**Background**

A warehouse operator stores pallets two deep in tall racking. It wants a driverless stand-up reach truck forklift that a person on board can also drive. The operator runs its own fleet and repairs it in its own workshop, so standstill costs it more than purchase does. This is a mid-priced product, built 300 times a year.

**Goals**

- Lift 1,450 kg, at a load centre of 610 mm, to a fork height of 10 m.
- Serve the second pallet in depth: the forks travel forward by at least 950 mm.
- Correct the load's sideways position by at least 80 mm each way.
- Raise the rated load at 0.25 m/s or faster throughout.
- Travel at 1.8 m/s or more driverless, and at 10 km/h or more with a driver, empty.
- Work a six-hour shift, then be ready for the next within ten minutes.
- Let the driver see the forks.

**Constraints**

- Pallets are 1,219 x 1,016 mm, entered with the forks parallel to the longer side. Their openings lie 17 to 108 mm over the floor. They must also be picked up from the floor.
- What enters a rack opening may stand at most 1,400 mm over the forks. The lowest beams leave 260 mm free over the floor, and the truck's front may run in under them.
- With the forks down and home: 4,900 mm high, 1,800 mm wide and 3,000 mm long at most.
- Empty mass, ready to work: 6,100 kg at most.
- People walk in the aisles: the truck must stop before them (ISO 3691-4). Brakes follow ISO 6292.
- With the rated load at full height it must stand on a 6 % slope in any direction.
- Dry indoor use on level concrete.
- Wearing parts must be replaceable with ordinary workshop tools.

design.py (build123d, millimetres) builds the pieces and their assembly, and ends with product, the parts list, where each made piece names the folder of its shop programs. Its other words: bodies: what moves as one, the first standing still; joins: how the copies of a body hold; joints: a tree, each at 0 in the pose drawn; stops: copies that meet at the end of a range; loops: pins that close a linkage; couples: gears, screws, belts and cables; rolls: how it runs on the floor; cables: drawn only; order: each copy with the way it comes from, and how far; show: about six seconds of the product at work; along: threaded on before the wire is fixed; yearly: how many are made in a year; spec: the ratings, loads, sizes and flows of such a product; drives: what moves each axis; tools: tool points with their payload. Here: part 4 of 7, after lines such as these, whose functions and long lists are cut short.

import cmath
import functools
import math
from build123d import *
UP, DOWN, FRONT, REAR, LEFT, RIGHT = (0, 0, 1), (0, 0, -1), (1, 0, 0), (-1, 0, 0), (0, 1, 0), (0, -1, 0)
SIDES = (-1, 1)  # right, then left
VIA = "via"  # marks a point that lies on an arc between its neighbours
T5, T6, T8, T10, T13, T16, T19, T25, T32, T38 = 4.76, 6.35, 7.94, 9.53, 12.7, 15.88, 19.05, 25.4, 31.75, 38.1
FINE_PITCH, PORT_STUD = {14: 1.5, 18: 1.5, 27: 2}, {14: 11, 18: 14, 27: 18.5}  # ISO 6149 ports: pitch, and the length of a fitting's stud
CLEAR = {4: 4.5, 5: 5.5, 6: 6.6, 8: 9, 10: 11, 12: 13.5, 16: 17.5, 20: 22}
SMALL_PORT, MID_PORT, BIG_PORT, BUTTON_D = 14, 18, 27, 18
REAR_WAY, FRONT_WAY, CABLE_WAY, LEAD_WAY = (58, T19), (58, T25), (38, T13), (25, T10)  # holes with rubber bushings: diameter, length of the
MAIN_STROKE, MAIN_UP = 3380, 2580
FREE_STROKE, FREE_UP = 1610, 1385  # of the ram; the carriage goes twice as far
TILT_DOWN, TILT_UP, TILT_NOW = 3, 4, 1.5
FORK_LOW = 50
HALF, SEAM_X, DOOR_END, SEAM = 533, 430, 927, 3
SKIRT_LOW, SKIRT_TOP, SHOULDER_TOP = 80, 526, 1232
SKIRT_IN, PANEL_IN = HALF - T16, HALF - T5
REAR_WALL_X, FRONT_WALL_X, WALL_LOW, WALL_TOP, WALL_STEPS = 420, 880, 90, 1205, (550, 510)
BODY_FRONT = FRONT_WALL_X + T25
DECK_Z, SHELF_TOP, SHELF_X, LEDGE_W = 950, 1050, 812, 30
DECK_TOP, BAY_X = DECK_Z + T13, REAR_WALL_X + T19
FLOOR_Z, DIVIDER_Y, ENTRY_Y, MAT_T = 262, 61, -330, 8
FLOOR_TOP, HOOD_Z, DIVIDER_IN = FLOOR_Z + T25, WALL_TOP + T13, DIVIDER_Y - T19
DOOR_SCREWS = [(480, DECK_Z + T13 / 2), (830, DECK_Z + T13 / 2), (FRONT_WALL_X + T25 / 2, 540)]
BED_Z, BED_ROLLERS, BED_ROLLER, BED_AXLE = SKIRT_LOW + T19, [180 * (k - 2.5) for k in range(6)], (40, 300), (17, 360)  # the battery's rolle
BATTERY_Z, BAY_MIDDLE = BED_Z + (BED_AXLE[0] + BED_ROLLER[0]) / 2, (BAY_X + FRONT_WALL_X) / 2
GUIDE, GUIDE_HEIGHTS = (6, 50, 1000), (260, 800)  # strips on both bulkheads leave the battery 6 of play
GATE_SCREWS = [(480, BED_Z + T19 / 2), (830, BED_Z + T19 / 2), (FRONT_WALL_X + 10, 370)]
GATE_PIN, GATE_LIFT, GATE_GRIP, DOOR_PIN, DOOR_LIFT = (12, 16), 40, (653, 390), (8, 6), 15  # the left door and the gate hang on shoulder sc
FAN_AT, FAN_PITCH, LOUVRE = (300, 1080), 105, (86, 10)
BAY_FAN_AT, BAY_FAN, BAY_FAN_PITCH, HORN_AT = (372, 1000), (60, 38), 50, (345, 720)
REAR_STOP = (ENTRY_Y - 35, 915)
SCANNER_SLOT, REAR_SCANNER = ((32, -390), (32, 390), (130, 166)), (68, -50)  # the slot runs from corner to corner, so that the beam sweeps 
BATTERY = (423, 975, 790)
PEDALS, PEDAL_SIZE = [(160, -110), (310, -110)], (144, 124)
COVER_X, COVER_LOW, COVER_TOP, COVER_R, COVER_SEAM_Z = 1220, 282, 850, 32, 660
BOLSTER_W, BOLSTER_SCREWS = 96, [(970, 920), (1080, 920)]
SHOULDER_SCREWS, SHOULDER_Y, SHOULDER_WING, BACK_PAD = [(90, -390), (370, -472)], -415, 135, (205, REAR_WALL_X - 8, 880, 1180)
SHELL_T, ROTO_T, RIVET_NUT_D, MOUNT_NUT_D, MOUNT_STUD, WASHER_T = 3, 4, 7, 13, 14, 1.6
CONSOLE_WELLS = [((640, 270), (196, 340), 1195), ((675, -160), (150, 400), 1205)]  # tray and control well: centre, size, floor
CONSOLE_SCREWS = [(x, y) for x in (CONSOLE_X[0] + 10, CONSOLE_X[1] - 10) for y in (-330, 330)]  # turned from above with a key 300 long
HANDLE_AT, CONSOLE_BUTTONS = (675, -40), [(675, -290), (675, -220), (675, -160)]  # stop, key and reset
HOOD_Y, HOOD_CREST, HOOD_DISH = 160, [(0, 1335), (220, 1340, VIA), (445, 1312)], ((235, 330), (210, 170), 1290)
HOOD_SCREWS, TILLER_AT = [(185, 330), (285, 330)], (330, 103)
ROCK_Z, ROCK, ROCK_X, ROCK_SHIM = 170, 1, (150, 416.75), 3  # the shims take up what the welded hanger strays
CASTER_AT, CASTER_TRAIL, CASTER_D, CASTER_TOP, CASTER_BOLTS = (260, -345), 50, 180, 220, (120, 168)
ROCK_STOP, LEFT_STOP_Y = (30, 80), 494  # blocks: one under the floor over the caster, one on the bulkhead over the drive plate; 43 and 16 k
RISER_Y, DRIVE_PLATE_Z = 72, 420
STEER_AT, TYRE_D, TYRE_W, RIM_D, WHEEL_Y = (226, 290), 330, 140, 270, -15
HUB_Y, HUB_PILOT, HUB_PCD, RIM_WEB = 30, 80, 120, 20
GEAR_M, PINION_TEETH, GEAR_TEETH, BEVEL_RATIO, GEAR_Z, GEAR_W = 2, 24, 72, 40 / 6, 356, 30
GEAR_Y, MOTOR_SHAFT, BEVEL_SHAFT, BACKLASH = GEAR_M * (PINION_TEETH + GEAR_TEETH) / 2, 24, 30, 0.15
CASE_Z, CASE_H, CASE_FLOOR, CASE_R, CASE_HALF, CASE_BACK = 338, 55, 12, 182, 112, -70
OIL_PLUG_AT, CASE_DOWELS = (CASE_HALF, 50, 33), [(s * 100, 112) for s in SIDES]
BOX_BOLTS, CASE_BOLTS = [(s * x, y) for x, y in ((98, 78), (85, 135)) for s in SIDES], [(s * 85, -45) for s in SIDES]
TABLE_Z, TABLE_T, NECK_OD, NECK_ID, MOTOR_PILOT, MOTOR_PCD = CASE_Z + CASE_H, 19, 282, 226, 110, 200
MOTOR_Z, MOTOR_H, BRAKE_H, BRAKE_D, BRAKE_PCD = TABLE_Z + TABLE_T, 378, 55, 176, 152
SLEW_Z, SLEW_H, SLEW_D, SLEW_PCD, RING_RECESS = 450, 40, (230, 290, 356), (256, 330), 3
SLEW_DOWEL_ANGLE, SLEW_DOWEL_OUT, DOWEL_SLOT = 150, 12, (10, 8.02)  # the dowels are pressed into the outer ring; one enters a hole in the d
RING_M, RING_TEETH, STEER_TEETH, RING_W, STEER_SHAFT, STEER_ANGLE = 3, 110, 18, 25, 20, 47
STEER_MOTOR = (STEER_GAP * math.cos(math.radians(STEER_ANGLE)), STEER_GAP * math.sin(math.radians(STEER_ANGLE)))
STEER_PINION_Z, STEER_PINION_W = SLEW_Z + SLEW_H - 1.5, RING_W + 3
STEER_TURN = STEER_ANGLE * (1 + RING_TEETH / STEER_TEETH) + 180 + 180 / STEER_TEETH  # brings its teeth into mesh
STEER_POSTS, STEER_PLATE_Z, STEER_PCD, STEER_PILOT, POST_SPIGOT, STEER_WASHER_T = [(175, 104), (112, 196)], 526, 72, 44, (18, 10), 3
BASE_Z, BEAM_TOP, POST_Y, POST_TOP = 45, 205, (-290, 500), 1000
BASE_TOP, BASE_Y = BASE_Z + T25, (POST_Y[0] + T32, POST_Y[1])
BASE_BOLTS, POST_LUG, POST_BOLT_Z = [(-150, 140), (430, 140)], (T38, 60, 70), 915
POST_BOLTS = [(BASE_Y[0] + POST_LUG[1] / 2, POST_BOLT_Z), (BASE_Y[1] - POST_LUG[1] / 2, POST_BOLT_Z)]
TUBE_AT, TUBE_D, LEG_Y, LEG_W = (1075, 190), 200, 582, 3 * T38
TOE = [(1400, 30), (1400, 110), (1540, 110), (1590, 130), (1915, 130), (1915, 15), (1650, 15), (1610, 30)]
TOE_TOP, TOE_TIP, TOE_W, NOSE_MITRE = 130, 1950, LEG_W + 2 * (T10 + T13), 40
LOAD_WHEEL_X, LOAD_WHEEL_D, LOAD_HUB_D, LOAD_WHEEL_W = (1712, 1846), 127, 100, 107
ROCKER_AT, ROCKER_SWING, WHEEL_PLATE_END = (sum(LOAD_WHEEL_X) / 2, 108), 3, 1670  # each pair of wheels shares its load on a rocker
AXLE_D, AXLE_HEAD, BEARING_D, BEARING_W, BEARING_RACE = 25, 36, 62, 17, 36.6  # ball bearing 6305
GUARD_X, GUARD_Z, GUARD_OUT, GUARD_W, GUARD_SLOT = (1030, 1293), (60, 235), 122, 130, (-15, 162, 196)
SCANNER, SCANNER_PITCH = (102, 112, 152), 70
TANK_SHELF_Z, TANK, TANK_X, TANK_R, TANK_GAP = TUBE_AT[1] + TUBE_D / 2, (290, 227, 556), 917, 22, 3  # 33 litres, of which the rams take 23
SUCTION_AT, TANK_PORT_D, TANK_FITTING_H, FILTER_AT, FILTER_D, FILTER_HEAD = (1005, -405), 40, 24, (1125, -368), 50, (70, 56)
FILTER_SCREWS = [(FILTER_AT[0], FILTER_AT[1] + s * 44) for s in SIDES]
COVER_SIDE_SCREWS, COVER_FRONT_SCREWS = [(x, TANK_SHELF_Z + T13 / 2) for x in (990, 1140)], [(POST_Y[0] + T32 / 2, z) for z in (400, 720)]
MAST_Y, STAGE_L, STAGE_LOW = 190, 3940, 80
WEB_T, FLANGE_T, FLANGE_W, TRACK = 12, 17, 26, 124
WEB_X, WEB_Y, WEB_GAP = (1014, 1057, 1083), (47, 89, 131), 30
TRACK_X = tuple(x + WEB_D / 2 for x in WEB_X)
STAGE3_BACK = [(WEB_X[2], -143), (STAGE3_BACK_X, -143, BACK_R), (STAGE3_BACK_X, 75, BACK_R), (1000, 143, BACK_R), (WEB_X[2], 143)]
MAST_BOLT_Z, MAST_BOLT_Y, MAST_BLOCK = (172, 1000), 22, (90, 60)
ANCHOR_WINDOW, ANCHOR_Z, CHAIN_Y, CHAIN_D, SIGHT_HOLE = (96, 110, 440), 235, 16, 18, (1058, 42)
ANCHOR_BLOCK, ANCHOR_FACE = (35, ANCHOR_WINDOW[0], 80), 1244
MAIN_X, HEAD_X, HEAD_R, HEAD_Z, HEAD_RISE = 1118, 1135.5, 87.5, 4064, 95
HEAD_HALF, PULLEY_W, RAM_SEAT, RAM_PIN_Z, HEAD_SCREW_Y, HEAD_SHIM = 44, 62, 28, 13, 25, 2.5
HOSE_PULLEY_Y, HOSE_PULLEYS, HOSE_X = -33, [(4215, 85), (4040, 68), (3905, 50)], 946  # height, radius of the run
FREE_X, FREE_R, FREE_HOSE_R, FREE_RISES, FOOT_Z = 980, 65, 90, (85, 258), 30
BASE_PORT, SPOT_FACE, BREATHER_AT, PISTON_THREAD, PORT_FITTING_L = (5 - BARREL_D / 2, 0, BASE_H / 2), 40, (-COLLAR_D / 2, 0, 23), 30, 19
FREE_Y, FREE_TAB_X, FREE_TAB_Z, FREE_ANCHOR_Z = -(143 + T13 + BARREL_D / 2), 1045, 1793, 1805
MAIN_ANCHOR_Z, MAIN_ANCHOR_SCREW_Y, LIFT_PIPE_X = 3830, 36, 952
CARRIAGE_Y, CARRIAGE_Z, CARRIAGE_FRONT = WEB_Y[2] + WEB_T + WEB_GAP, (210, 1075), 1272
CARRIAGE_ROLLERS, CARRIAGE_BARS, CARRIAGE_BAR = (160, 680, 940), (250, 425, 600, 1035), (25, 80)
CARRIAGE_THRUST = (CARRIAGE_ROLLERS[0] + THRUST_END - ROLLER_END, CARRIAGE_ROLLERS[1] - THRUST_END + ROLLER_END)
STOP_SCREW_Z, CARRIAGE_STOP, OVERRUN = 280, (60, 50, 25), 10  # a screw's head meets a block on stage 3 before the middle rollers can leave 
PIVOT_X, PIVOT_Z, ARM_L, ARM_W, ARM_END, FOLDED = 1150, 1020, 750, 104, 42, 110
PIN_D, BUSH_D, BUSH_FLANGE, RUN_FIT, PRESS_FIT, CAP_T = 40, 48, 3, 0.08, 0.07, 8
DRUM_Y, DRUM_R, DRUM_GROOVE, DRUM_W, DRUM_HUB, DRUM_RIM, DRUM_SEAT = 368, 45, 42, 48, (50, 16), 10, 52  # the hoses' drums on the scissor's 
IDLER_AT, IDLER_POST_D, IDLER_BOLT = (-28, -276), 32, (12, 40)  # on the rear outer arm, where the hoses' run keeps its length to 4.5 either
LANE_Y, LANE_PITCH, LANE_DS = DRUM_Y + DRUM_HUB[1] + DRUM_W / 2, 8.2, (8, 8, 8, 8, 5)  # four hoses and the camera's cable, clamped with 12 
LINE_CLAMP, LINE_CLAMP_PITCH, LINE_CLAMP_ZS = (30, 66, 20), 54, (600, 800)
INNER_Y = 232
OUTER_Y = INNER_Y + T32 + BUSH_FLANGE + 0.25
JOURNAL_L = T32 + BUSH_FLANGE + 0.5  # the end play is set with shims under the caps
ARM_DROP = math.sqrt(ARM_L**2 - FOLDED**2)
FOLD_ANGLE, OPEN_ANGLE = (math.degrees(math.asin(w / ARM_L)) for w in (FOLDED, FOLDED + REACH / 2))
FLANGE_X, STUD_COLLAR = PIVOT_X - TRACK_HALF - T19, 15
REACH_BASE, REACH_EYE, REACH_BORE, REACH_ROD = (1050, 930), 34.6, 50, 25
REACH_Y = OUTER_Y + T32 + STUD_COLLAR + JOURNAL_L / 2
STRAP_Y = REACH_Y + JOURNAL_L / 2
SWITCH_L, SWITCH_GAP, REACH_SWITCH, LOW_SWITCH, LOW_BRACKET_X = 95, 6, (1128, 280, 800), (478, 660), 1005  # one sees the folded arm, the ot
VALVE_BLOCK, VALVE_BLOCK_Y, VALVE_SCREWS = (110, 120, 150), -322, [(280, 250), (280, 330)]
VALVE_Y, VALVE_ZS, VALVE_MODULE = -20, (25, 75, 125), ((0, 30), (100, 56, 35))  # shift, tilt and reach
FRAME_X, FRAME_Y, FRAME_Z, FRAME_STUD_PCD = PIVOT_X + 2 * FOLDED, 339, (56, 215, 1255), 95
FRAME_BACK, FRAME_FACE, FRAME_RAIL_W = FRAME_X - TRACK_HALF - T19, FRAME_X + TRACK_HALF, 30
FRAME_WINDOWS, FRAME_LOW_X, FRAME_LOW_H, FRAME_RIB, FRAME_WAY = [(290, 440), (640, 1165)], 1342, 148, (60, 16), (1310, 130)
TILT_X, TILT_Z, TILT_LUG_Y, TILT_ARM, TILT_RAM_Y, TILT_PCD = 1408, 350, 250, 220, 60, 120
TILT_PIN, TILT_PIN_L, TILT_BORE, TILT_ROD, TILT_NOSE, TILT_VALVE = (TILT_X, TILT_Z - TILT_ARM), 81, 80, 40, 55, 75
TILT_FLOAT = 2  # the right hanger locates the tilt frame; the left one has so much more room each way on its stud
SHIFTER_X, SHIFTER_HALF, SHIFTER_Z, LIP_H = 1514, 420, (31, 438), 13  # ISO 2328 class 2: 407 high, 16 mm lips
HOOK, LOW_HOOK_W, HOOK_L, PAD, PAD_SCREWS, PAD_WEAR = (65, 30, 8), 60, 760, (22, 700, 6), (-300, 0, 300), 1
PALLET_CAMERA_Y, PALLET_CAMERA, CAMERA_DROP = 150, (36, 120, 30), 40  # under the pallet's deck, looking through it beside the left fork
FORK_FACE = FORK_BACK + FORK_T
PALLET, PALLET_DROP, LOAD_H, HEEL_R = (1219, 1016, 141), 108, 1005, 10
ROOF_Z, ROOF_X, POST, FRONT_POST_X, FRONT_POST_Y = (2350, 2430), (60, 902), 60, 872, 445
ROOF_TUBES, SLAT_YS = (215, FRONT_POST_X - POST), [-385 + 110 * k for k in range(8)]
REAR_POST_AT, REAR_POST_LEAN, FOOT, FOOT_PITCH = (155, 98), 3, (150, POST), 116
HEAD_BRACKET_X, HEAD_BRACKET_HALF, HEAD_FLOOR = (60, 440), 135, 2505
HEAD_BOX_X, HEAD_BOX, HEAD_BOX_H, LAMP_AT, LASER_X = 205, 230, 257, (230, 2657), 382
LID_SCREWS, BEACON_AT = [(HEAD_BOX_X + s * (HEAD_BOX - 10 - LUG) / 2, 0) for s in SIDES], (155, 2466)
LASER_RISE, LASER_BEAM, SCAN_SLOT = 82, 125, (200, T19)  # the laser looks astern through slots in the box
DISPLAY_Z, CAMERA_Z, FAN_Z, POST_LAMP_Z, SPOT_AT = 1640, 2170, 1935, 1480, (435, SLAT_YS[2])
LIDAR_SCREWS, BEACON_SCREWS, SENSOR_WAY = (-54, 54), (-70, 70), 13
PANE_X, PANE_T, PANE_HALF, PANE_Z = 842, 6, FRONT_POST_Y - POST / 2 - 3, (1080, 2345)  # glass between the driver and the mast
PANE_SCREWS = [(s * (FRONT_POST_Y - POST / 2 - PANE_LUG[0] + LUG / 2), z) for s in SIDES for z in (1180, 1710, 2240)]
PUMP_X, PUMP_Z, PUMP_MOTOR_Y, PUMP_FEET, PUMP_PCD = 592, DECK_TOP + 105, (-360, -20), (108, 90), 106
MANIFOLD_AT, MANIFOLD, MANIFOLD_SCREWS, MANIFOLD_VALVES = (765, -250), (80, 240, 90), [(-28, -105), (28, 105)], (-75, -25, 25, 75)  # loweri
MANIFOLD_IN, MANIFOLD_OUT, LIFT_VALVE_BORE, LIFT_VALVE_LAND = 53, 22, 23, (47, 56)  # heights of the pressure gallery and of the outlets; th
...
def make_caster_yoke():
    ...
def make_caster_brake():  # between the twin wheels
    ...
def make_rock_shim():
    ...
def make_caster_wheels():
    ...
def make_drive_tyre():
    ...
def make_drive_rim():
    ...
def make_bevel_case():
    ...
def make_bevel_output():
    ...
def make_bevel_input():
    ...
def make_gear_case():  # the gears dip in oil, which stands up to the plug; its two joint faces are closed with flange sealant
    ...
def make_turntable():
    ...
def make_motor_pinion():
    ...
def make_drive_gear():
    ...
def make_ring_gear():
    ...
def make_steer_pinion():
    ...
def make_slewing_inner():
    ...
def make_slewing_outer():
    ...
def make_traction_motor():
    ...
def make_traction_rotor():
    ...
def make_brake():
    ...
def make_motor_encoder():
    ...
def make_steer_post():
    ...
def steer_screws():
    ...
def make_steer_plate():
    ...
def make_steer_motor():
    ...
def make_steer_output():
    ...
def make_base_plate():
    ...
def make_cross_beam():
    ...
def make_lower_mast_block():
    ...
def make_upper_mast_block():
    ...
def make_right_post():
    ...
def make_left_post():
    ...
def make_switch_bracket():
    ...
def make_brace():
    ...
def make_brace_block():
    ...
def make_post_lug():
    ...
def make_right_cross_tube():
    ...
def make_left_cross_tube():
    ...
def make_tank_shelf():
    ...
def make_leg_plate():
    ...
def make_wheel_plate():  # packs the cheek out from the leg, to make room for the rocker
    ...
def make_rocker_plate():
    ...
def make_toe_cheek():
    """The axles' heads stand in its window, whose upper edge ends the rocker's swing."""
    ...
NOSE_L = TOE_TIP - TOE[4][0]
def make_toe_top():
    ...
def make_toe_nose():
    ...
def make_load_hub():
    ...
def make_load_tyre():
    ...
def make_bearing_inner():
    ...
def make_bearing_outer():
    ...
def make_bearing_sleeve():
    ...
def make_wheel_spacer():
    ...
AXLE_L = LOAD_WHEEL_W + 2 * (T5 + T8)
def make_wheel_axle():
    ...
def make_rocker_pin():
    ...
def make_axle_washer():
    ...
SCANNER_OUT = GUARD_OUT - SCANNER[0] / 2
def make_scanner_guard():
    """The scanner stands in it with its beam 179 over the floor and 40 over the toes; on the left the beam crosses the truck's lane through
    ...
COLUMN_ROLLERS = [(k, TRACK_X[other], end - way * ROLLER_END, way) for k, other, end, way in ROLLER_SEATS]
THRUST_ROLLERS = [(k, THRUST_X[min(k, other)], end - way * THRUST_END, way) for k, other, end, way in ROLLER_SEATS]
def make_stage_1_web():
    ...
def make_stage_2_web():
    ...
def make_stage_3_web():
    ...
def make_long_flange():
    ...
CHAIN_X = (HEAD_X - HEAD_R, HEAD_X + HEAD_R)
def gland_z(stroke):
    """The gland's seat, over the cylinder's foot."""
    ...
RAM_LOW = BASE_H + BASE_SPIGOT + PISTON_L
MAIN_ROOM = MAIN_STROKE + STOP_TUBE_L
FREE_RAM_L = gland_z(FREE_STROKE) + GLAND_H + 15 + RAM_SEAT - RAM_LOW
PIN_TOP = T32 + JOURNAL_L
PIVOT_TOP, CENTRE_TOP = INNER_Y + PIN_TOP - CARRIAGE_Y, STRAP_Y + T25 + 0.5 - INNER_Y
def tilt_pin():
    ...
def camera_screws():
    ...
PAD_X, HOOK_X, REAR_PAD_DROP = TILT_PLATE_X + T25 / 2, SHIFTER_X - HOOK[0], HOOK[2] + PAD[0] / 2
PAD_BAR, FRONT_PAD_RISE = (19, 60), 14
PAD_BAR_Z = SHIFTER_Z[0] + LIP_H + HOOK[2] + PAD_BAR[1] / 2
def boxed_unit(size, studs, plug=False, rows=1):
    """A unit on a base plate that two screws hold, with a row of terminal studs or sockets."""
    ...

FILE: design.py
def make_fuse_block():
    size = DECK_UNITS["Fuse block"][1]
    with BuildPart() as p:
        add(boxed_unit(size, 2))
        for q in FUSED_STUDS:
            boss(disc(12, q), size[2] - 10, size[2])
    return p.part


def make_battery_plug():
    size = DECK_UNITS["Battery plug"][1]
    with BuildPart() as p:
        add(boxed_unit(size, 2))
        pocket(rect(-30, 30, size[1] / 2 - 25, size[1]), 12, 38)
    return p.part


def make_lead_plug():  # the battery's half of the plug, with its handle
    w, length, h = LEAD_PLUG
    with BuildPart() as p:
        boss(rect(-w / 2, w / 2, 0, length, 4), 0, h)
        boss(rect(-29.9, 29.9, -24, 0), 12.1, 37.9)
        boss(rect(-w / 2, w / 2, 5, 95, 12), h, h + 14)
        pocket(rect(10 - w / 2, w / 2 - 10, length + 5, 83, 8))
    return p.part


def make_horn():
    with BuildPart() as p:
        boss(slot((0, 0), (24, 116)), 0, 8)
        turned([(0, 0), (26, 0), (26, 22), (38, 26), (38, 40, 4), (20, 44), (0, 44)])
        holes(CLEAR[6], [(0, z - HORN_AT[1]) for _, z in horn_screws()])
    return p.part


def make_battery():
    x, y, z = BATTERY
    cells = [((i - 1) * (x - 16) / 3, (j - 2.5) * (y - 16) / 6) for i in range(3) for j in range(6)]
    with BuildPart() as p:
        boss(pad((0, 0), (x, y), 8), 0, z)
        pocket(pad((0, 0), (x - 12, y - 12), 3), z - 40, z)
        for cx, cy in cells:
            boss(pad((cx, cy), ((x - 16) / 3 - 4, (y - 16) / 6 - 4)), z - 40, z - 30)
            boss(disc(36, (cx, cy)), z - 30, z - 8)
            boss(slot((cx + 42, cy + 40 * (cy < 0) - 40 * (cy > 0)), (22, 70)), z - 30, z - 18)
    return p.part


def make_pump_motor():
    a, b = PUMP_MOTOR_Y
    shaft = at((PUMP_X, 0, PUMP_Z), LEFT)
    with BuildPart() as p:
        turned([(0, a), (96, a, 6), (96, a + 40), (92, a + 40), (92, b - 50), (96, b - 50), (96, b, 12), (0, b)], shaft)
        boss(pad((PUMP_X, (a + b) / 2), (2 * PUMP_FEET[0] + 24, 2 * PUMP_FEET[1] + 30), 8), DECK_TOP, DECK_TOP + 12)
        boss(pad((PUMP_X, (a + b) / 2), (110, 200)), DECK_TOP + 12, DECK_TOP + 40)
        for k in (-1, 0, 1):
            boss(disc(14, (PUMP_X + 30 * k, b - 25)), PUMP_Z + 80, PUMP_Z + 106)
        pocket(disc(82.6), a, a + 8, shaft)  # SAE A flange
        holes(10, [(PUMP_X + s * PUMP_PCD / 2, a, PUMP_Z) for s in SIDES], RIGHT, 24)
        holes(CLEAR[10], [(*q, DECK_TOP) for q in pump_feet()], UP, 13)
    return p.part


def make_pump():
    with BuildPart() as p:
        boss(slot((0, 0), (132, 90)), 0, 12)
        boss(disc(82.5), -6, 0)
        boss(pad((0, 0), (82, 110), 30), 12, 115)
        holes(CLEAR[10], [(s * PUMP_PCD / 2, 0) for s in SIDES])
    return p.part


GAUGE_PORT = (-MANIFOLD[0] / 2, MANIFOLD_VALVES[2], MANIFOLD_OUT)  # the free lift's pressure tells the load


def manifold_holes():
    """One gallery from the pump passes four valves, whose outlets go to the tank, the carriage and the two lifts."""
    x, y, z = MANIFOLD
    cavities, outlets, inlet = [(0, q, z) for q in MANIFOLD_VALVES], [(x / 2, q, MANIFOLD_OUT) for q in MANIFOLD_VALVES], [(0, y / 2, MANIFOLD_IN)]
    return [("drill", CLEAR[8], [(*q, z) for q in MANIFOLD_SCREWS], UP, z), *ports(BIG_PORT, cavities, UP), ("ream", LIFT_VALVE_BORE, cavities, UP, z - MANIFOLD_OUT + 8),
            *ports(BIG_PORT, outlets, FRONT), ("drill", 16, outlets, FRONT, x / 2), *ports(BIG_PORT, inlet, LEFT), ("drill", 16, inlet, LEFT, y / 2 - MANIFOLD_VALVES[0]),
            *ports(SMALL_PORT, [GAUGE_PORT], REAR), ("drill", 5, [GAUGE_PORT], REAR, x / 2)]


def make_manifold():
    x, y, z = MANIFOLD
    with BuildPart() as p:
        boss(pad((0, 0), (x, y)), 0, z)
        drilled(manifold_holes())
    return p.part


def make_banjo():
    with BuildPart() as p:
        stud(BIG_PORT, PORT_STUD[BIG_PORT])
        boss(disc(40), 0, 42)
        boss(hexagon(32), 42, 52)
        pocket(disc(18), -PORT_STUD[BIG_PORT], 36)
    return p.part


def make_position_switch():  # it senses at z = 0
    with BuildPart() as p:
        stud(BUTTON_D, SWITCH_L)
    return p.part


def make_pressure_sensor():
    with BuildPart() as p:
        stud(SMALL_PORT, PORT_STUD[SMALL_PORT])
        boss(hexagon(19), 0, 8)
        turned([(0, 8), (9, 8), (9, 30), (6, 30), (6, 40), (0, 40)])
    return p.part


def make_tank_fitting():
    with BuildPart() as p:
        stud(TANK_PORT_D, TANK[2] - 30)
        turned([(0, 0), (27, 0), (27, 8), (TANK_PORT_D / 2, 8), (TANK_PORT_D / 2, TANK_FITTING_H), (0, TANK_FITTING_H)])
        holes(32, [(0, 0)])
    return p.part


def make_return_filter():  # its bowl ends in a diffuser under the lowest oil level
    d, h = FILTER_HEAD
    with BuildPart() as p:
        stud(FILTER_D - 1, TANK[2] - 90)
        boss(slot((0, 0), (d - 10, d + 36)), 0, T5)
        boss(disc(d), 0, h)
        holes(TANK_PORT_D, [(0, 0)])
        holes(CLEAR[5], [(0, y - FILTER_AT[1]) for _, y in FILTER_SCREWS])
    return p.part


def make_filler_cap():
    with BuildPart() as p:
        stud(TANK_PORT_D, 12)
        turned([(0, 0), (30, 0), (30, 26, 8), (0, 26)])
    return p.part


def make_board():
    with BuildPart() as p:
        boss(pad((0, 0), BOARD[:2]), 0, BOARD[2])
        holes(4.3, BOARD_HOLES)
    return p.part


def make_board_spacer():
    return round_tube(8, 4.3, BOARD_LIFT)


def axial_fan(width, depth, hole, pitch):
    with BuildPart() as p:
        boss(pad((0, 0), (width, width), width / 20), 0, depth)
        pocket(disc(0.95 * width))
        boss(disc(0.4 * width), 0, depth - 2)
        for k in range(7):
            boss(rect(width / 6, 0.485 * width, -width / 15, width / 15), 4, 10, Rot(0, 0, 360 * k / 7))
        holes(hole, corners_of((0, 0), (pitch, pitch)))
    return p.part


def make_cooling_fan():
    return axial_fan(120, 38, 5, FAN_PITCH)


def make_bay_fan():  # blows through the pump's and the controllers' bay, and out at the plug door
    return axial_fan(*BAY_FAN, CLEAR[4], BAY_FAN_PITCH)


def make_scanner():
    x, y, z = SCANNER
    with BuildPart() as p:
        boss(pad((0, 0), (x, y), 18), 0, 88)
        turned([(0, 88), (40, 88), (47, z - 12), (49, z - 12), (49, z, 4), (0, z)])
        holes(6, scanner_screws((0, 0)), DOWN, 14)
    return p.part


def make_pedal():
    with BuildPart() as p:
        boss(pad((0, 0), PEDAL_SIZE, 10), 0, 5)
        boss(pad((0, 0), (PEDAL_SIZE[0] - 32, PEDAL_SIZE[1] - 12), 22), 5, 18, taper=10)
        holes(CLEAR[6], feet_of((0, 0), PEDAL_SIZE))
    return p.part


def make_tiller():
    with BuildPart() as p:
        boss(pad((0, 0), (100, 100), 8), 0, 8)
        turned([(0, 8), (42, 8), (36, 60), (52, 66), (52, 82, 6), (0, 82)])
        turned([(0, 82), (9, 82), (9, 90), (20, 98, 4), (20, 122, 12), (0, 122)], Pos(0, -30))
        holes(CLEAR[6], feet_of((0, 0), (100, 100)), UP, 9)
    return p.part


def make_control_handle():
    with BuildPart() as p:
        turned([(0, 0), (58, 0), (58, 45, 25), (0, 62)])
        turned([(0, 0), (16, 0), (21, 95), (25, 135, 18), (0, 135)], Pos(0, 0, 45) * Rot(55, 0, 0))
        holes(6, [(x - HANDLE_AT[0], 0) for x, _ in handle_screws()], DOWN, 14)
    return p.part


def make_stop_button():
    with BuildPart() as p:
        stud(BUTTON_D, 35)
        turned([(0, 0), (15, 0), (15, 14), (20, 14), (20, 28, 8), (0, 30)])
    return p.part


def make_key_switch():
    with BuildPart() as p:
        stud(BUTTON_D, 35)
        boss(disc(30), 0, 10)
        boss(pad((0, 0), (22, 3)), 10, 34)
    return p.part


def make_reset_button():
    with BuildPart() as p:
        stud(BUTTON_D, 35)
        turned([(0, 0), (15, 0), (15, 8), (11, 8), (11, 11, 2), (0, 11)])
    return p.part


def make_post_lamp():
    with BuildPart() as p:
        stud(10, MOUNT_STUD)
        turned([(0, 0), (22, 0), (22, 5), (15, 13, VIA), (0, 17)])
    return p.part


def make_status_lamp():
    with BuildPart() as p:
        stud(BUTTON_D, 14)
        turned([(0, 0), (38, 0), (38, 8), (26, 26, VIA), (0, 34)])
    return p.part


def make_beacon():
    with BuildPart() as p:
        boss(pad((0, 8), (190, 56), 16), 0, 40, taper=6)
        holes(CLEAR[5], [(x, 0) for x in BEACON_SCREWS])
        holes(10, [(x, 0, 40) for x in BEACON_SCREWS], UP, 32)
    return p.part


def make_navigation_laser():
    with BuildPart() as p:
        turned([(0, 0), (52, 0), (52, 95), (40, 100), (44, 150), (48, 150), (48, 170, 8), (0, 170)])
        holes(6, scanner_screws((0, 0)), DOWN, 14)
    return p.part


def make_antenna():
    with BuildPart() as p:
        stud(10, MOUNT_STUD)
        turned([(0, 0), (22, 0), (22, 14, 8), (0, 16)])
    return p.part


def make_display():
    with BuildPart() as p:
        stud(10, MOUNT_STUD)
        boss(disc(34), 0, 22)
        boss(rect(-105, 105, 20, 250, 26), -25, 25, side(0))
        pocket(rect(-62, 62, 62, 208, 4), 22, 26, side(0))
    return p.part


def make_display_glass():
    with BuildPart() as p:
        boss(rect(-62, 62, 62, 208, 4), 22, 25, side(0))
    return p.part


def make_camera():
    with BuildPart() as p:
        stud(10, MOUNT_STUD)
        boss(disc(24), 0, 14)
        boss(pad((0, 0), (84, 64), 12), 14, 66)
        boss(disc(30), 66, 72)
    return p.part


def make_driver_fan():
    with BuildPart() as p:
        stud(10, MOUNT_STUD)
        boss(disc(30), 0, 40)
        turned([(0, 36), (40, 36), (40, 70), (72, 74, 8), (72, 104, 8), (36, 112), (30, 160, 12), (0, 160)])
    return p.part


def make_spot_lamp():
    with BuildPart() as p:
        stud(8, 14)
        boss(disc(18), 0, 40)
        turned([(0, -45), (34, -45, 14), (42, 20), (42, 45, 4), (0, 45)], at((0, 0, 72), FRONT))
    return p.part


def make_rear_lidar():
    with BuildPart() as p:
        boss(pad((0, 0), (40, 124), 8), 0, T5)
        holes(CLEAR[5], [(0, y) for y in LIDAR_SCREWS])
        boss(rect(-165, 25, -45, 45, 20), 22, 36)
        boss(disc(40), 0, 22)
        turned([(0, 36), (44, 36), (44, 78, 8), (0, 78)], Pos(-115, 0))
    return p.part


def make_pallet_camera():
    x, y, z = PALLET_CAMERA
    with BuildPart() as p:
        boss(pad((0, PALLET_CAMERA_Y), (x, y), 5), 0, z)
        holes(CLEAR[6], [(0, q) for q in camera_screws()])
        holes(14, [(x / 2, PALLET_CAMERA_Y + s * 22, z / 2) for s in SIDES], FRONT, 2)
    return p.part


def make_camera_block():
    with BuildPart() as p:
        boss(pad((0, 0), (16, CAMERA_DROP)), PALLET_CAMERA_Y - PALLET_CAMERA[1] / 2, PALLET_CAMERA_Y + PALLET_CAMERA[1] / 2)
        holes(CLEAR[6], [(0, 0, z) for z in camera_screws()], LEFT)
    return p.part


def make_port_fitting():
    with BuildPart() as p:
        stud(BIG_PORT, PORT_STUD[BIG_PORT])
        boss(hexagon(32), 0, PORT_FITTING_L)
        holes(18, [(0, 0)])
    return p.part


# ---------------------------------------------------------------- where things stand
FORK_Z = FORK_LOW + 2 * MAIN_UP + 2 * FREE_UP
STAGE = (Pos(0, MAST_Y, BASE_TOP), Pos(0, MAST_Y, STAGE_LOW + MAIN_UP), Pos(0, MAST_Y, STAGE_LOW + 2 * MAIN_UP))
UNIT, CASTER = Pos(*STEER_AT), Pos(*CASTER_AT)
CYLINDERS = (STAGE[0] * Pos(MAIN_X, 0, 0), STAGE[2] * Pos(FREE_X, FREE_Y, FOOT_Z + T25) * Rot(0, 0, 90))
GLANDS = [c * level(gland_z(stroke)) for c, stroke in zip(CYLINDERS, (MAIN_ROOM, FREE_STROKE))]
RAMS = (CYLINDERS[0] * level(RAM_LOW + MAIN_UP), CYLINDERS[1] * level(RAM_LOW + FREE_UP) * Rot(0, 0, -90))
HEAD, CROSSHEAD = STAGE[1] * level(HEAD_Z), RAMS[1] * level(FREE_RAM_L - RAM_SEAT)
PULLEYS = [HEAD * at((HEAD_X, 0, T38 + HEAD_RISE), LEFT), *[CROSSHEAD * at((0, 0, T38 + z), LEFT) for z in FREE_RISES]]
HOSE_WHEELS = [STAGE[1] * at((HOSE_X, HOSE_PULLEY_Y, z), FRONT) for z, _ in HOSE_PULLEYS]
CARRIAGE, FORK_LEVEL = Pos(0, MAST_Y, FORK_Z), level(FORK_Z)
TILTED = FORK_LEVEL * Pos(TILT_X, 0, TILT_Z) * Rot(0, -TILT_NOW, 0) * Pos(-TILT_X, 0, -TILT_Z)
REAR_POST = Pos(*REAR_POST_AT, HOOD_Z + T13) * Rot(0, REAR_POST_LEAN, 0)
WHEELS = [at((x, s * (LEG_Y + LEG_W / 2), LOAD_WHEEL_D / 2), (0, -s, 0)) for s in SIDES for x in LOAD_WHEEL_X]
ROCKERS = [at((ROCKER_AT[0], s * (LEG_Y + LEG_W / 2), ROCKER_AT[1]), (0, -s, 0)) for s in SIDES]
ANCHORS = [*[STAGE[0] * Pos(CHAIN_X[0], s * CHAIN_Y, MAIN_ANCHOR_Z) for s in SIDES], *[STAGE[2] * Pos(CHAIN_X[1], s * CHAIN_Y, ANCHOR_Z) for s in SIDES],
           STAGE[2] * Pos(FREE_X - FREE_R, FREE_Y, FREE_ANCHOR_Z), CARRIAGE * Pos(FREE_X + FREE_R, FREE_Y, CARRIAGE_Z[0] + 5)]
SCANNERS = [at((*REAR_SCANNER, FLOOR_Z), DOWN), *[at((x, s * (LEG_Y + LEG_W + SCANNER_OUT), GUARD_Z[0] + T5), UP, LEFT) for s, x in zip(SIDES, GUARD_X)]]
ANCHOR_GRIPS = (T25, T25, ANCHOR_BLOCK[2], ANCHOR_BLOCK[2], T25, T25)
SWITCHES = [at((FLANGE_X - SWITCH_GAP, *LOW_SWITCH), FRONT), CARRIAGE * at((REACH_SWITCH[0], -REACH_SWITCH[1], REACH_SWITCH[2]), FRONT)]
SWITCH_NUTS = [at((x + t * (way == FRONT), *tuple(switch.position)[1:]), way) for switch, x, t in zip(SWITCHES, (LOW_BRACKET_X, FLANGE_X), (T10, T19)) for way in (FRONT, REAR)]
STOP_BUTTONS = [Pos(*CONSOLE_BUTTONS[0], CONSOLE_WELLS[1][2]), on_plan((27, *REAR_STOP))]
VALVES = CARRIAGE * Pos(FLANGE_X - VALVE_BLOCK[0] / 2, VALVE_BLOCK_Y, CARRIAGE_Z[0])
TILT_RAM = FORK_LEVEL * at((FRAME_LOW_X, TILT_RAM_Y, tilt_pin()[1]), FRONT)
TILT_EYE = FORK_LEVEL * at((tilt_pin()[0], TILT_RAM_Y, tilt_pin()[1]), LEFT)
AXLE_ENDS = [*[w * level(AXLE_L / 2) for w in WHEELS], TILT_EYE * level(TILT_PIN_L / 2), *[r * level(TOE_W / 2) for r in ROCKERS]]
TILT_STUD_YS = (MAST_Y - FRAME_Y - T19, TILT_LUG_Y)
PADS = [TILTED * at((PAD_X, 0, SHIFTER_Z[1] - LIP_H - HOOK[2]), DOWN), TILTED * at((SHIFTER_X - PAD_BAR[0], 0, PAD_BAR_Z + FRONT_PAD_RISE), REAR, UP),
        TILTED * at((HOOK_X + HOOK[2], 0, SHIFTER_Z[1] - LIP_H - REAR_PAD_DROP), FRONT, UP)]
LASER, BEACON, LIDAR = Pos(LASER_X, 0, HEAD_FLOOR + LASER_RISE), at((BEACON_AT[0], -HEAD_BRACKET_HALF, BEACON_AT[1] - 8), RIGHT), at((ROOF_TUBES[0], 0, ROOF_Z[1] - POST), DOWN)
MOUNTS = {"Antenna": Pos(*ANTENNA_AT, HEAD_FLOOR + HEAD_BOX_H + T5), "Display": REAR_POST * at((POST / 2, 0, DISPLAY_Z - HOOD_Z - T13), FRONT, DOWN),
          "Camera": REAR_POST * at((POST / 2, 0, CAMERA_Z - HOOD_Z - T13), FRONT), "Driver fan": at((FRONT_POST_X - POST / 2, -FRONT_POST_Y, FAN_Z), REAR),
          "Post lamp": at((FRONT_POST_X, -FRONT_POST_Y - POST / 2, POST_LAMP_Z), RIGHT)}
LAMPS = [at((LAMP_AT[0], s * HEAD_BOX / 2, LAMP_AT[1]), (0, s, 0)) for s in SIDES]
MANIFOLD_PLACE, MODULE = Pos(*MANIFOLD_AT, DECK_TOP), VALVES * Pos(*VALVE_MODULE[0], VALVE_BLOCK[2])
PALLET_AT = TILTED * Pos(FORK_FACE + HEEL_R + PALLET[0] / 2, 0, -PALLET_DROP)
RADIO_UNIT = ((HEAD_BOX_X, 0), (110, 90, 40))
TANK_TOP, LEAD_PLUG_AT = TANK_AT.position.Z + TANK[2], Pos(*DECK_UNITS["Battery plug"][0], DECK_TOP) * Pos(0, DECK_UNITS["Battery plug"][1][1] / 2)
CARRIAGE_STOP_AT = STAGE[2] * Pos(WEB_X[2] - CARRIAGE_STOP[0] / 2, STAGE3_BACK[-1][1] + CARRIAGE_STOP[1] / 2, FORK_LOW + 2 * FREE_STROKE - STAGE_LOW + STOP_SCREW_Z + 9 + OVERRUN)


def rock_stops():
    """Where the caster arm and the drive plate meet their blocks at the end of the beam's swing."""
    (w, length), a = ROCK_STOP, math.radians(ROCK)
    arm, plate = [ROCK_Z + (z + T25 - ROCK_Z) / math.cos(a) for z in (CASTER_TOP, DRIVE_PLATE_Z)]
    return [at((REAR_WALL_X - length / 2, w / 2 - (FLOOR_Z - T13 - arm) / math.tan(a), FLOOR_Z), DOWN, LEFT), at((REAR_WALL_X, LEFT_STOP_Y - w / 2, plate + LEFT_STOP_Y * math.tan(a) + length / 2), REAR)]


# The scissor's pins (x, z): top row, centres, bottom row
TOPS = [(PIVOT_X + k * FOLDED, PIVOT_Z) for k in range(3)]
CENTRES = [(PIVOT_X + (k + 0.5) * FOLDED, PIVOT_Z - ARM_DROP / 2) for k in range(2)]
BOTTOMS = [(PIVOT_X + k * FOLDED, PIVOT_Z - ARM_DROP) for k in range(3)]
REACH_WAY = Vector(CENTRES[0][0] - REACH_BASE[0], 0, CENTRES[0][1] - REACH_BASE[1]).normalized()
REACH_RAMS = [CARRIAGE * at((REACH_BASE[0], s * REACH_Y, REACH_BASE[1]), tuple(REACH_WAY), (-REACH_WAY.Z, 0, REACH_WAY.X)) for s in SIDES]


def both(points, y, way=1):
    """Places on the carriage at each point (x, z), y from its centre, right then left; way 1 faces outward."""
    return [CARRIAGE * at((x, s * y, z), (0, s * way, 0)) for x, z in points for s in SIDES]


def arms(k, y, lean, thickness=T32):
    return [CARRIAGE * flank(s, y, thickness) * Pos(*CENTRES[k]) * Rot(0, 0, lean * FOLD_ANGLE) for s in SIDES]


def on_webs(table):
    return [STAGE[k] * at((x, s * (WEB_Y[k] + WEB_T * (way > 0)), z), (0, s * way, 0)) for k, x, z, way in table for s in SIDES]


def flanges(table):
    """Flange bars by (stage, 1 at the front, 1 outside, height of the foot)."""
    return [STAGE[k] * Pos(TRACK_X[k] + end * (TRACK + FLANGE_T) / 2, s * (WEB_Y[k] + WEB_T / 2 + way * (WEB_T + FLANGE_W) / 2), z) * Rot(0, 0, 90 - 90 * s * way) for k, end, way, z in table for s in SIDES]


ROLLER_STUDS = on_webs(COLUMN_ROLLERS) + both([(TRACK_X[2], z) for z in CARRIAGE_ROLLERS], CARRIAGE_Y, -1)
THRUSTS = on_webs(THRUST_ROLLERS) + both([(TRACK_X[2], z) for z in CARRIAGE_THRUST], CARRIAGE_Y, -1)
ROLLER_PINS = both(BOTTOMS[:1], INNER_Y, -1) + both(BOTTOMS[2:], OUTER_Y + T32)
BUSHES = [*both([BOTTOMS[1], TOPS[1], CENTRES[1]], OUTER_Y), *both(TOPS[2:], INNER_Y + T32, -1),
          *[FORK_LEVEL * at((TILT_X, y - STUD_COLLAR - 0.25 - BUSH_FLANGE, TILT_Z), RIGHT) for y in TILT_STUD_YS],
          at((ROCK_X[0] + ROCK_SHIM, 0, ROCK_Z), FRONT), at((ROCK_X[1], 0, ROCK_Z), REAR)]
PIVOT_ENDS = both(TOPS[:1], INNER_Y + PIN_TOP)  # a drum post on the right, a cap on the left
DRUMS = [both(TOPS[:1], DRUM_Y)[0], both(TOPS[2:], FRAME_Y + T19 + 10)[0]]
IDLER = arms(0, LANE_Y, 1)[0] * Pos(*IDLER_AT)
CLAMP_BARS = [CARRIAGE * at((x, -LANE_Y, z), FRONT, DOWN) for x, z in zip((FLANGE_X, FRAME_FACE + T25), LINE_CLAMP_ZS)]
LINE_CLAMPS = [CLAMP_BARS[0] * level(T10), CLAMP_BARS[1] * level(-LINE_CLAMP[2])]

WIDE_CAPS = [*both(CENTRES[:1], INNER_Y + CENTRE_TOP), PIVOT_ENDS[1]]
CAPS = [*both([BOTTOMS[1], TOPS[1], CENTRES[1]], INNER_Y + PIN_TOP), *both([REACH_BASE], STRAP_Y),
        *[FORK_LEVEL * at((TILT_X, y - STUD_COLLAR - JOURNAL_L - room, TILT_Z), RIGHT) for y, room in zip(TILT_STUD_YS, (0, TILT_FLOAT))], at((BAY_X - ROCK_SHAFT_L, 0, ROCK_Z), REAR)]

FASTENERS = {  # class 10.9, set with threadlocker
    "Panel screw": "ISO7380 M6x16", "Shell screw": "ISO7380 M5x16", "Console screw": "ISO7380 M6x16", "Hood screw": "ISO4762 M6x90", "Fan screw": "ISO7380 M5x16", "Unit screw": "ISO4762 M6x16",
    "Board screw": "ISO4762 M4x20", "Pedal screw": "ISO7380 M6x12", "Floor screw": "ISO10642 M6x35", "Scanner screw": "ISO7380 M6x16", "Handle screw": "ISO7380 M6x12", "Foot screw": "ISO4762 M12x25",
    "Base bolt": "ISO4017 M20x50", "Post bolt": "ISO4017 M20x65", "Mast bolt": "ISO4017 M16x130", "Lower mast bolt": "ISO4017 M16x100", "Caster bolt": "ISO4017 M12x35", "Lock nut": "ISO4032 M12",
    "Gearbox bolt": "ISO4017 M12x85", "Case bolt": "ISO4017 M12x70", "Wheel bolt": "ISO4017 M12x40", "Slewing screw": "ISO4762 M10x50", "Ring screw": "ISO4762 M10x80", "Motor screw": "ISO4762 M8x30",
    "Brake screw": "ISO4762 M8x70", "Encoder screw": "ISO4762 M4x10", "Steer post screw": "ISO4762 M12x140", "Steer motor screw": "ISO4762 M6x25", "Axle screw": "ISO7380 M8x20",
    "Cap screw": "ISO10642 M10x25", "Thrust screw": "ISO4762 M8x25", "Piston stud": "ROD M20x60", "Axle grub": "ISO4026 M6x20", "Clamp screw": "ISO4762 M6x30", "Head screw": "ISO7380 M10x30", "Tab screw": "ISO4762 M6x20",
    "Anchor nut": "ISO4032 M16", "Valve block screw": "ISO4762 M8x120", "Module screw": "ISO4762 M6x16", "Stud screw": "ISO4762 M10x25", "Tilt screw": "ISO4762 M12x30", "Barrel bolt": "ISO4017 M16x45", "Rod screw": "ISO10642 M12x30",
    "Pad screw": "ISO10642 M6x12", "Backrest bolt": "ISO4017 M10x30", "Camera screw": "ISO4762 M6x80", "Pump foot screw": "ISO4762 M10x25", "Pump screw": "ISO4762 M10x30",
    "Manifold screw": "ISO4762 M8x100", "Lid screw": "ISO7380 M6x16", "Bay fan screw": "ISO4762 M4x50", "Stop screw": "ISO4762 M12x25", "Drum screw": "ISO4762 M10x140", "Short drum screw": "ISO4762 M10x70", "Pane screw": "ISO7380 M6x25",
    "Line clamp screw": "ISO4762 M5x30", "Laser screw": "ISO4762 M6x100",
}


def each(part, places):
    return [place * part for place in places]


def screws(name, places):
    return each(fastener(FASTENERS[name]), places)


def on_level(points, z, way=UP, frame=Location()):
    return [frame * at((x, y, z), way) for x, y in points]


def on_side(points, y, way, frame=Location()):
    return [frame * at((x, y, z), way) for x, z in points]


def on_end(points, x, way, frame=Location()):
    return [frame * at((x, y, z), way) for y, z in points]


def on_deck(name):
    return Pos(*DECK_UNITS[name][0], DECK_TOP)


def on_divider(name):
    x, z = WALL_UNITS[name][0]
    return at((x, DIVIDER_Y, z), LEFT)


RIVET_NUTS = on_level(SHOULDER_SCREWS, WALL_TOP, DOWN) + on_side(BOLSTER_SCREWS, -PANEL_IN, RIGHT) + [LIDAR * Pos(0, y) for y in LIDAR_SCREWS] + on_level(FILTER_SCREWS, TANK_TOP)
WASHERS = on_level(CONSOLE_SCREWS, SHELF_TOP + SHELL_T) + on_level(HOOD_SCREWS, HOOD_DISH[2])
STEER_WASHERS = on_level(STEER_POSTS, STEER_PLATE_Z + T13, UP, UNIT) + on_level(STEER_POSTS, DRIVE_PLATE_Z, DOWN, UNIT)
PANE_PADS = on_end(PANE_SCREWS, PANE_X, REAR) + on_end(PANE_SCREWS, PANE_X + PANE_T, FRONT)
MAST_BOLTS = [[(MAST_Y + s * MAST_BOLT_Y, z) for s in SIDES] for z in MAST_BOLT_Z]

if __name__ == "__main__":
    assembly = Compound(children=[
        # chassis
        level(SKIRT_LOW) * make_battery_floor(),  # Battery floor-1
        level(BED_Z) * make_roller_frame(),  # Roller frame-1
        *each(make_battery_roller(), on_end([(y, BED_Z + BED_AXLE[0] / 2) for y in BED_ROLLERS], BAY_MIDDLE, FRONT)),  # Battery roller
        *each(make_battery_guide(), [side(GUIDE[2] / 2) * Pos(x, z) for x in (BAY_X + GUIDE[0] / 2, FRONT_WALL_X - GUIDE[0] / 2) for z in GUIDE_HEIGHTS]),  # Battery guide
        across(REAR_WALL_X) * make_rear_bulkhead(),  # Rear bulkhead-1
        across(FRONT_WALL_X) * make_front_bulkhead(),  # Front bulkhead-1
        Location() * make_skirt(),  # Skirt-1
        Location() * make_kick_bar(),  # Kick bar-1
        level(FLOOR_Z) * make_operator_floor(),  # Operator floor-1
        side(DIVIDER_Y) * make_divider(),  # Divider-1
        level(DECK_Z) * make_deck(),  # Deck-1
        level(SHELF_TOP - T13) * make_console_ledge(),  # Console ledge-1
        level(SHELF_TOP - T16) * make_front_shelf(),  # Front shelf-1
        level(WALL_TOP) * make_hood_plate(),  # Hood plate-1
        level(WALL_TOP - T5) * make_shoulder_shelf(),  # Shoulder shelf-1
        side(SHOULDER_Y - 15) * make_pad_plate(),  # Pad plate-1
        across(ROCK_X[0] - BUSH_FLANGE - 0.25 - T19) * make_rock_hanger(),  # Rock hanger-1
        at((BODY_FRONT, MAST_Y, MAST_BOLT_Z[1]), FRONT) * make_upper_mast_block(),  # Upper mast block-1
        *each(make_screw_lug(), [place * level(-T5 - T10) for place in motor_door_screws()] + on_level(LID_SCREWS, HEAD_FLOOR + HEAD_BOX_H - T10)),  # Screw lug
        *each(make_battery_spacer(), [at((480, s * (SKIRT_IN - 14), 300), FRONT) for s in SIDES]),  # Battery spacer
        *each(bushing(*REAR_WAY), on_end(REAR_WALL_WAYS, REAR_WALL_X, REAR)),  # Rear way bushing
        *each(bushing(*FRONT_WAY), on_end(FRONT_WALL_WAYS, BODY_FRONT, FRONT)),  # Front way bushing
        *each(bushing(*CABLE_WAY), [*on_level([REAR_POST_AT, TILLER_AT], WALL_TOP, DOWN), *on_side([POST_WAY], POST_Y[1], RIGHT), Pos(*HEAD_WAY, HEAD_FLOOR), *both([FRAME_WAY], FRAME_Y + T19)[:1]]),  # Cable bushing
        *each(bushing(*LEAD_WAY), [at((*STOP_WAY, FLOOR_Z), DOWN), at((*SHELF_WAY, SHELF_TOP - T16), DOWN), Pos(ROOF_TUBES[0], REAR_POST_AT[1], ROOF_Z[1])]),  # Lead bushing
        # panels and covers
        Location() * make_rear_panel(),  # Rear panel-1
        Location() * make_motor_door(),  # Motor door-1
        flank(-1, PANEL_IN, T5) * make_battery_door(),  # Battery door-1
        flank(1, PANEL_IN, T5) * make_plug_door(),  # Plug door-1
        *each(shoulder_screw(*DOOR_PIN), on_side(DOOR_SCREWS, PANEL_IN, LEFT)),  # Door pin
        flank(1, SKIRT_IN, T13) * make_battery_gate(),  # Battery gate-1
        Location() * make_tank_cover(),  # Tank cover-1
        side(BOLSTER_W - PANEL_IN) * make_bolster(),  # Bolster-1
        Location() * make_shoulder(),  # Shoulder-1
        Location() * make_console(),  # Console-1
        Location() * make_hood(),  # Hood-1
        *each(make_hood_spacer(), on_level(HOOD_SCREWS, HOOD_Z)),  # Hood spacer
        side(SHOULDER_Y + 5) * make_back_pad(),  # Back pad-1
        level(FLOOR_TOP) * make_floor_mat(),  # Floor mat-1
        *each(shoulder_screw(*GATE_PIN), on_side(GATE_SCREWS, SKIRT_IN, LEFT)),  # Gate screw
        *screws("Panel screw", on_side(DOOR_SCREWS + COVER_SIDE_SCREWS, -HALF, RIGHT) + on_end(COVER_FRONT_SCREWS, COVER_X, FRONT) + motor_door_screws()),  # Panel screw
        *each(make_rivet_nut(), RIVET_NUTS),  # Rivet nut
        *screws("Shell screw", [place * level(T5) for place in RIVET_NUTS] + [BEACON * Pos(x, 0, 8) for x in BEACON_SCREWS]),  # Shell screw
        *each(make_washer(), WASHERS),  # Washer
        *screws("Console screw", [place * level(WASHER_T) for place in WASHERS[:4]]),  # Console screw
        *screws("Hood screw", [place * level(WASHER_T) for place in WASHERS[4:]]),  # Hood screw
        # undercarriage and caster
        level(DRIVE_PLATE_Z) * make_drive_plate(),  # Drive plate-1
        side(RISER_Y + T25) * make_riser(),  # Riser-1
        level(CASTER_TOP) * make_caster_arm(),  # Caster arm-1
        *each(make_rock_lug(), [across(ROCK_X[0] + ROCK_SHIM), across(ROCK_X[1] - T32)]),  # Rock lug
        at((ROCK_X[0] - BUSH_FLANGE - 0.125, 0, ROCK_Z), FRONT) * make_rock_shim(),  # Rock shim-1
        at((BAY_X, 0, ROCK_Z), REAR) * make_rock_shaft(),  # Rock shaft-1
        *each(make_rock_stop(), rock_stops()),  # Rock stop
        CASTER * make_caster_plate(),  # Caster plate-1
        CASTER * make_caster_yoke(),  # Caster yoke-1
        CASTER * at((-CASTER_TRAIL, 0, CASTER_D / 2), LEFT) * make_caster_wheels(),  # Caster wheels-1
        CASTER * at((-CASTER_TRAIL, -22, CASTER_D / 2), LEFT) * make_caster_brake(),  # Caster brake-1
        *screws("Caster bolt", on_level(caster_bolts(), CASTER_TOP - 12, DOWN)),  # Caster bolt
        # drive unit
        UNIT * at((0, WHEEL_Y, TYRE_D / 2), LEFT) * make_drive_tyre(),  # Drive tyre-1
        UNIT * at((0, WHEEL_Y, TYRE_D / 2), LEFT) * make_drive_rim(),  # Drive rim-1
        *screws("Wheel bolt", on_level(circle_of(5, HUB_PCD, 18), HUB_Y - RIM_WEB, DOWN, UNIT * at((0, 0, TYRE_D / 2), LEFT))),  # Wheel bolt
        UNIT * make_bevel_case(),  # Bevel case-1
        UNIT * at((0, 0, TYRE_D / 2), LEFT) * make_bevel_output(),  # Bevel output-1
        UNIT * Pos(0, GEAR_Y) * Rot(0, 0, -90) * make_bevel_input(),  # Bevel input-1
        UNIT * level(CASE_Z) * make_gear_case(),  # Gear case-1
        UNIT * level(CASE_Z) * at(OIL_PLUG_AT, FRONT) * make_oil_plug(),  # Oil plug-1
        *each(dowel(10, 90), on_level(CASE_DOWELS, CASE_Z - 16, UP, UNIT)),  # Case dowel
        UNIT * Pos(0, GEAR_Y, GEAR_Z) * Rot(0, 0, -90) * make_drive_gear(),  # Drive gear-1
        UNIT * level(GEAR_Z) * Rot(0, 0, 90 + 180 / PINION_TEETH) * make_motor_pinion(),  # Motor pinion-1
        UNIT * Pos(0, GEAR_Y, GEAR_Z + GEAR_W) * circlip(BEVEL_SHAFT),  # Gear circlip-1
        UNIT * at((0, 0, GEAR_Z), DOWN) * circlip(MOTOR_SHAFT),  # Motor circlip-1
        UNIT * level(TABLE_Z) * make_turntable(),  # Turntable-1
        *screws("Gearbox bolt", on_level(BOX_BOLTS, CASE_Z - 16, DOWN, UNIT)),  # Gearbox bolt
        *screws("Case bolt", on_level(CASE_BOLTS, CASE_Z, DOWN, UNIT)),  # Case bolt
        UNIT * level(MOTOR_Z) * make_traction_motor(),  # Traction motor-1
        UNIT * level(MOTOR_Z) * Rot(0, 0, 90 + 180 / PINION_TEETH) * make_traction_rotor(),  # Traction rotor-1
        *screws("Motor screw", on_level(circle_of(4, MOTOR_PCD, 45), MOTOR_Z + 15, UP, UNIT)),  # Motor screw
        UNIT * level(MOTOR_Z + MOTOR_H) * make_brake(),  # Brake-1
        *screws("Brake screw", on_level(circle_of(3, BRAKE_PCD, 90), MOTOR_Z + MOTOR_H + BRAKE_H, UP, UNIT)),  # Brake screw
        UNIT * level(MOTOR_Z + MOTOR_H + BRAKE_H) * make_motor_encoder(),  # Motor encoder-1
        *screws("Encoder screw", on_level(circle_of(2, 70), MOTOR_Z + MOTOR_H + BRAKE_H + 3, UP, UNIT)),  # Encoder screw
        # steering
        UNIT * level(SLEW_Z) * make_slewing_inner(),  # Slewing inner ring-1
        UNIT * level(SLEW_Z) * make_slewing_outer(),  # Slewing outer ring-1
        *each(dowel(8, 40), on_level(slewing_dowels(), DRIVE_PLATE_Z + T25 - SLEW_DOWEL_OUT, UP, UNIT)),  # Slewing dowel
        *screws("Slewing screw", on_level(circle_of(6, SLEW_PCD[1]), DRIVE_PLATE_Z + T25 + SLEW_H - 11, UP, UNIT)),  # Slewing screw
        UNIT * level(SLEW_Z + SLEW_H - RING_RECESS) * make_ring_gear(),  # Ring gear-1
        *screws("Ring screw", on_level(circle_of(6, SLEW_PCD[0]), SLEW_Z + SLEW_H + RING_W, UP, UNIT)),  # Ring screw
        UNIT * Pos(*STEER_MOTOR, STEER_PINION_Z) * Rot(0, 0, STEER_TURN) * make_steer_pinion(),  # Steer pinion-1
        UNIT * Pos(*STEER_MOTOR, STEER_PLATE_Z + T13) * Rot(0, 0, STEER_TURN) * make_steer_output(),  # Steer output-1
        UNIT * Pos(*STEER_MOTOR, STEER_PLATE_Z + T13) * make_steer_motor(),  # Steer motor-1
        UNIT * at((*STEER_MOTOR, STEER_PINION_Z), DOWN) * circlip(STEER_SHAFT),  # Steer circlip-1
        UNIT * level(STEER_PLATE_Z) * make_steer_plate(),  # Steer plate-1
        *each(make_steer_post(), on_level(STEER_POSTS, DRIVE_PLATE_Z + T25, UP, UNIT)),  # Steer post
        *each(make_steer_washer(), STEER_WASHERS),  # Steer washer
        *screws("Steer post screw", [place * level(STEER_WASHER_T) for place in STEER_WASHERS[:2]]),  # Steer post screw
        *screws("Lock nut", [place * level(STEER_WASHER_T) for place in STEER_WASHERS[2:]]),  # Lock nut
        *screws("Steer motor screw", on_level(steer_screws(), STEER_PLATE_Z, DOWN, UNIT)),  # Steer motor screw
        # base frame and outriggers
        level(BASE_Z) * make_base_plate(),  # Base plate-1
        across(BODY_FRONT) * make_cross_beam(),  # Cross beam-1
        at((BODY_FRONT + T25, MAST_Y, MAST_BOLT_Z[0]), FRONT) * make_lower_mast_block(),  # Lower mast block-1
        side(BASE_Y[0]) * make_right_post(),  # Right post-1
        side(POST_Y[1] + T25) * make_left_post(),  # Left post-1
        across(LOW_BRACKET_X) * make_switch_bracket(),  # Switch bracket-1
        *each(make_post_lug(), on_end(POST_BOLTS, BODY_FRONT, FRONT)),  # Post lug
        at((TUBE_AT[0], POST_Y[0], TUBE_AT[1]), RIGHT) * make_right_cross_tube(),  # Right cross tube-1
        at((TUBE_AT[0], POST_Y[1] + T25, TUBE_AT[1]), LEFT) * make_left_cross_tube(),  # Left cross tube-1
        level(TANK_SHELF_Z) * make_tank_shelf(),  # Tank shelf-1
        side(LEG_Y + T38 + T19) * make_brace(),  # Brace-1
        at((950, POST_Y[1] + T25, 935), LEFT) * make_brace_block(),  # Brace block-1
        *each(make_leg_plate(), [flank(s, LEG_Y + k * T38, T38) for s in SIDES for k in range(3)]),  # Leg plate
        *each(make_wheel_plate(), [flank(s, y, T10) for s in SIDES for y in (LEG_Y - T10, LEG_Y + LEG_W)]),  # Wheel plate
        *each(make_toe_cheek(), [flank(s, y, T13) for s in SIDES for y in (LEG_Y - T10 - T13, LEG_Y + LEG_W + T10)]),  # Toe cheek
        *each(make_toe_top(), [Pos(0, s * (LEG_Y + LEG_W / 2), TOE_TOP) for s in SIDES]),  # Toe top
        *each(make_toe_nose(), [at((TOE_TIP - NOSE_L / 2, s * (LEG_Y + LEG_W / 2), (TOE_TOP + TOE[5][1]) / 2), LEFT) for s in SIDES]),  # Toe nose
        *each(make_scanner_guard(), [at((x, s * (LEG_Y + LEG_W), 0), (s, 0, 0), (0, s, 0)) for s, x in zip(SIDES, GUARD_X)]),  # Scanner guard
        *screws("Base bolt", on_end(BASE_BOLTS, BODY_FRONT + T25, FRONT)),  # Base bolt
        *screws("Post bolt", on_end(POST_BOLTS, BODY_FRONT + POST_LUG[0], FRONT)),  # Post bolt
        *each(make_rocker_plate(), [flank(s, LEG_Y + (LEG_W - T8 + k * (AXLE_L - T8)) / 2, T8) for s in SIDES for k in SIDES]),  # Rocker plate
        *each(make_rocker_pin(), [r * level(-TOE_W / 2) for r in ROCKERS]),  # Rocker pin
        *each(make_load_hub(), WHEELS),  # Load hub
        *each(make_load_tyre(), WHEELS),  # Load tyre
        *each(make_bearing_outer(), [w * level(z) for w in WHEELS for z in (-LOAD_WHEEL_W / 2, LOAD_WHEEL_W / 2 - BEARING_W)]),  # Bearing outer ring
        *each(make_bearing_inner(), [w * level(z) for w in WHEELS for z in (-LOAD_WHEEL_W / 2, LOAD_WHEEL_W / 2 - BEARING_W)]),  # Bearing inner ring
        *each(make_bearing_sleeve(), [w * level(BEARING_W - LOAD_WHEEL_W / 2) for w in WHEELS]),  # Bearing sleeve
        *each(make_wheel_spacer(), [w * at((0, 0, s * LOAD_WHEEL_W / 2), (0, 0, s)) for w in WHEELS for s in SIDES]),  # Wheel spacer
        *each(make_wheel_axle(), [w * level(-AXLE_L / 2) for w in WHEELS]),  # Wheel axle
        *each(make_axle_washer(), AXLE_ENDS),  # Axle washer
        *screws("Axle screw", [end * level(T5) for end in AXLE_ENDS]),  # Axle screw
        # mast
        *each(make_stage_1_web(), [STAGE[0] * Pos(TRACK_X[0], s * (WEB_Y[0] + WEB_T / 2)) for s in SIDES]),  # Stage 1 web
        *each(make_stage_2_web(), [STAGE[1] * Pos(TRACK_X[1], s * (WEB_Y[1] + WEB_T / 2)) for s in SIDES]),  # Stage 2 web
        *each(make_stage_3_web(), [STAGE[2] * Pos(TRACK_X[2], s * (WEB_Y[2] + WEB_T / 2)) for s in SIDES]),  # Stage 3 web
        *each(make_long_flange(), flanges([(0, -1, 1, 0), (1, -1, 1, 0), (1, 1, -1, 0)])),  # Long flange
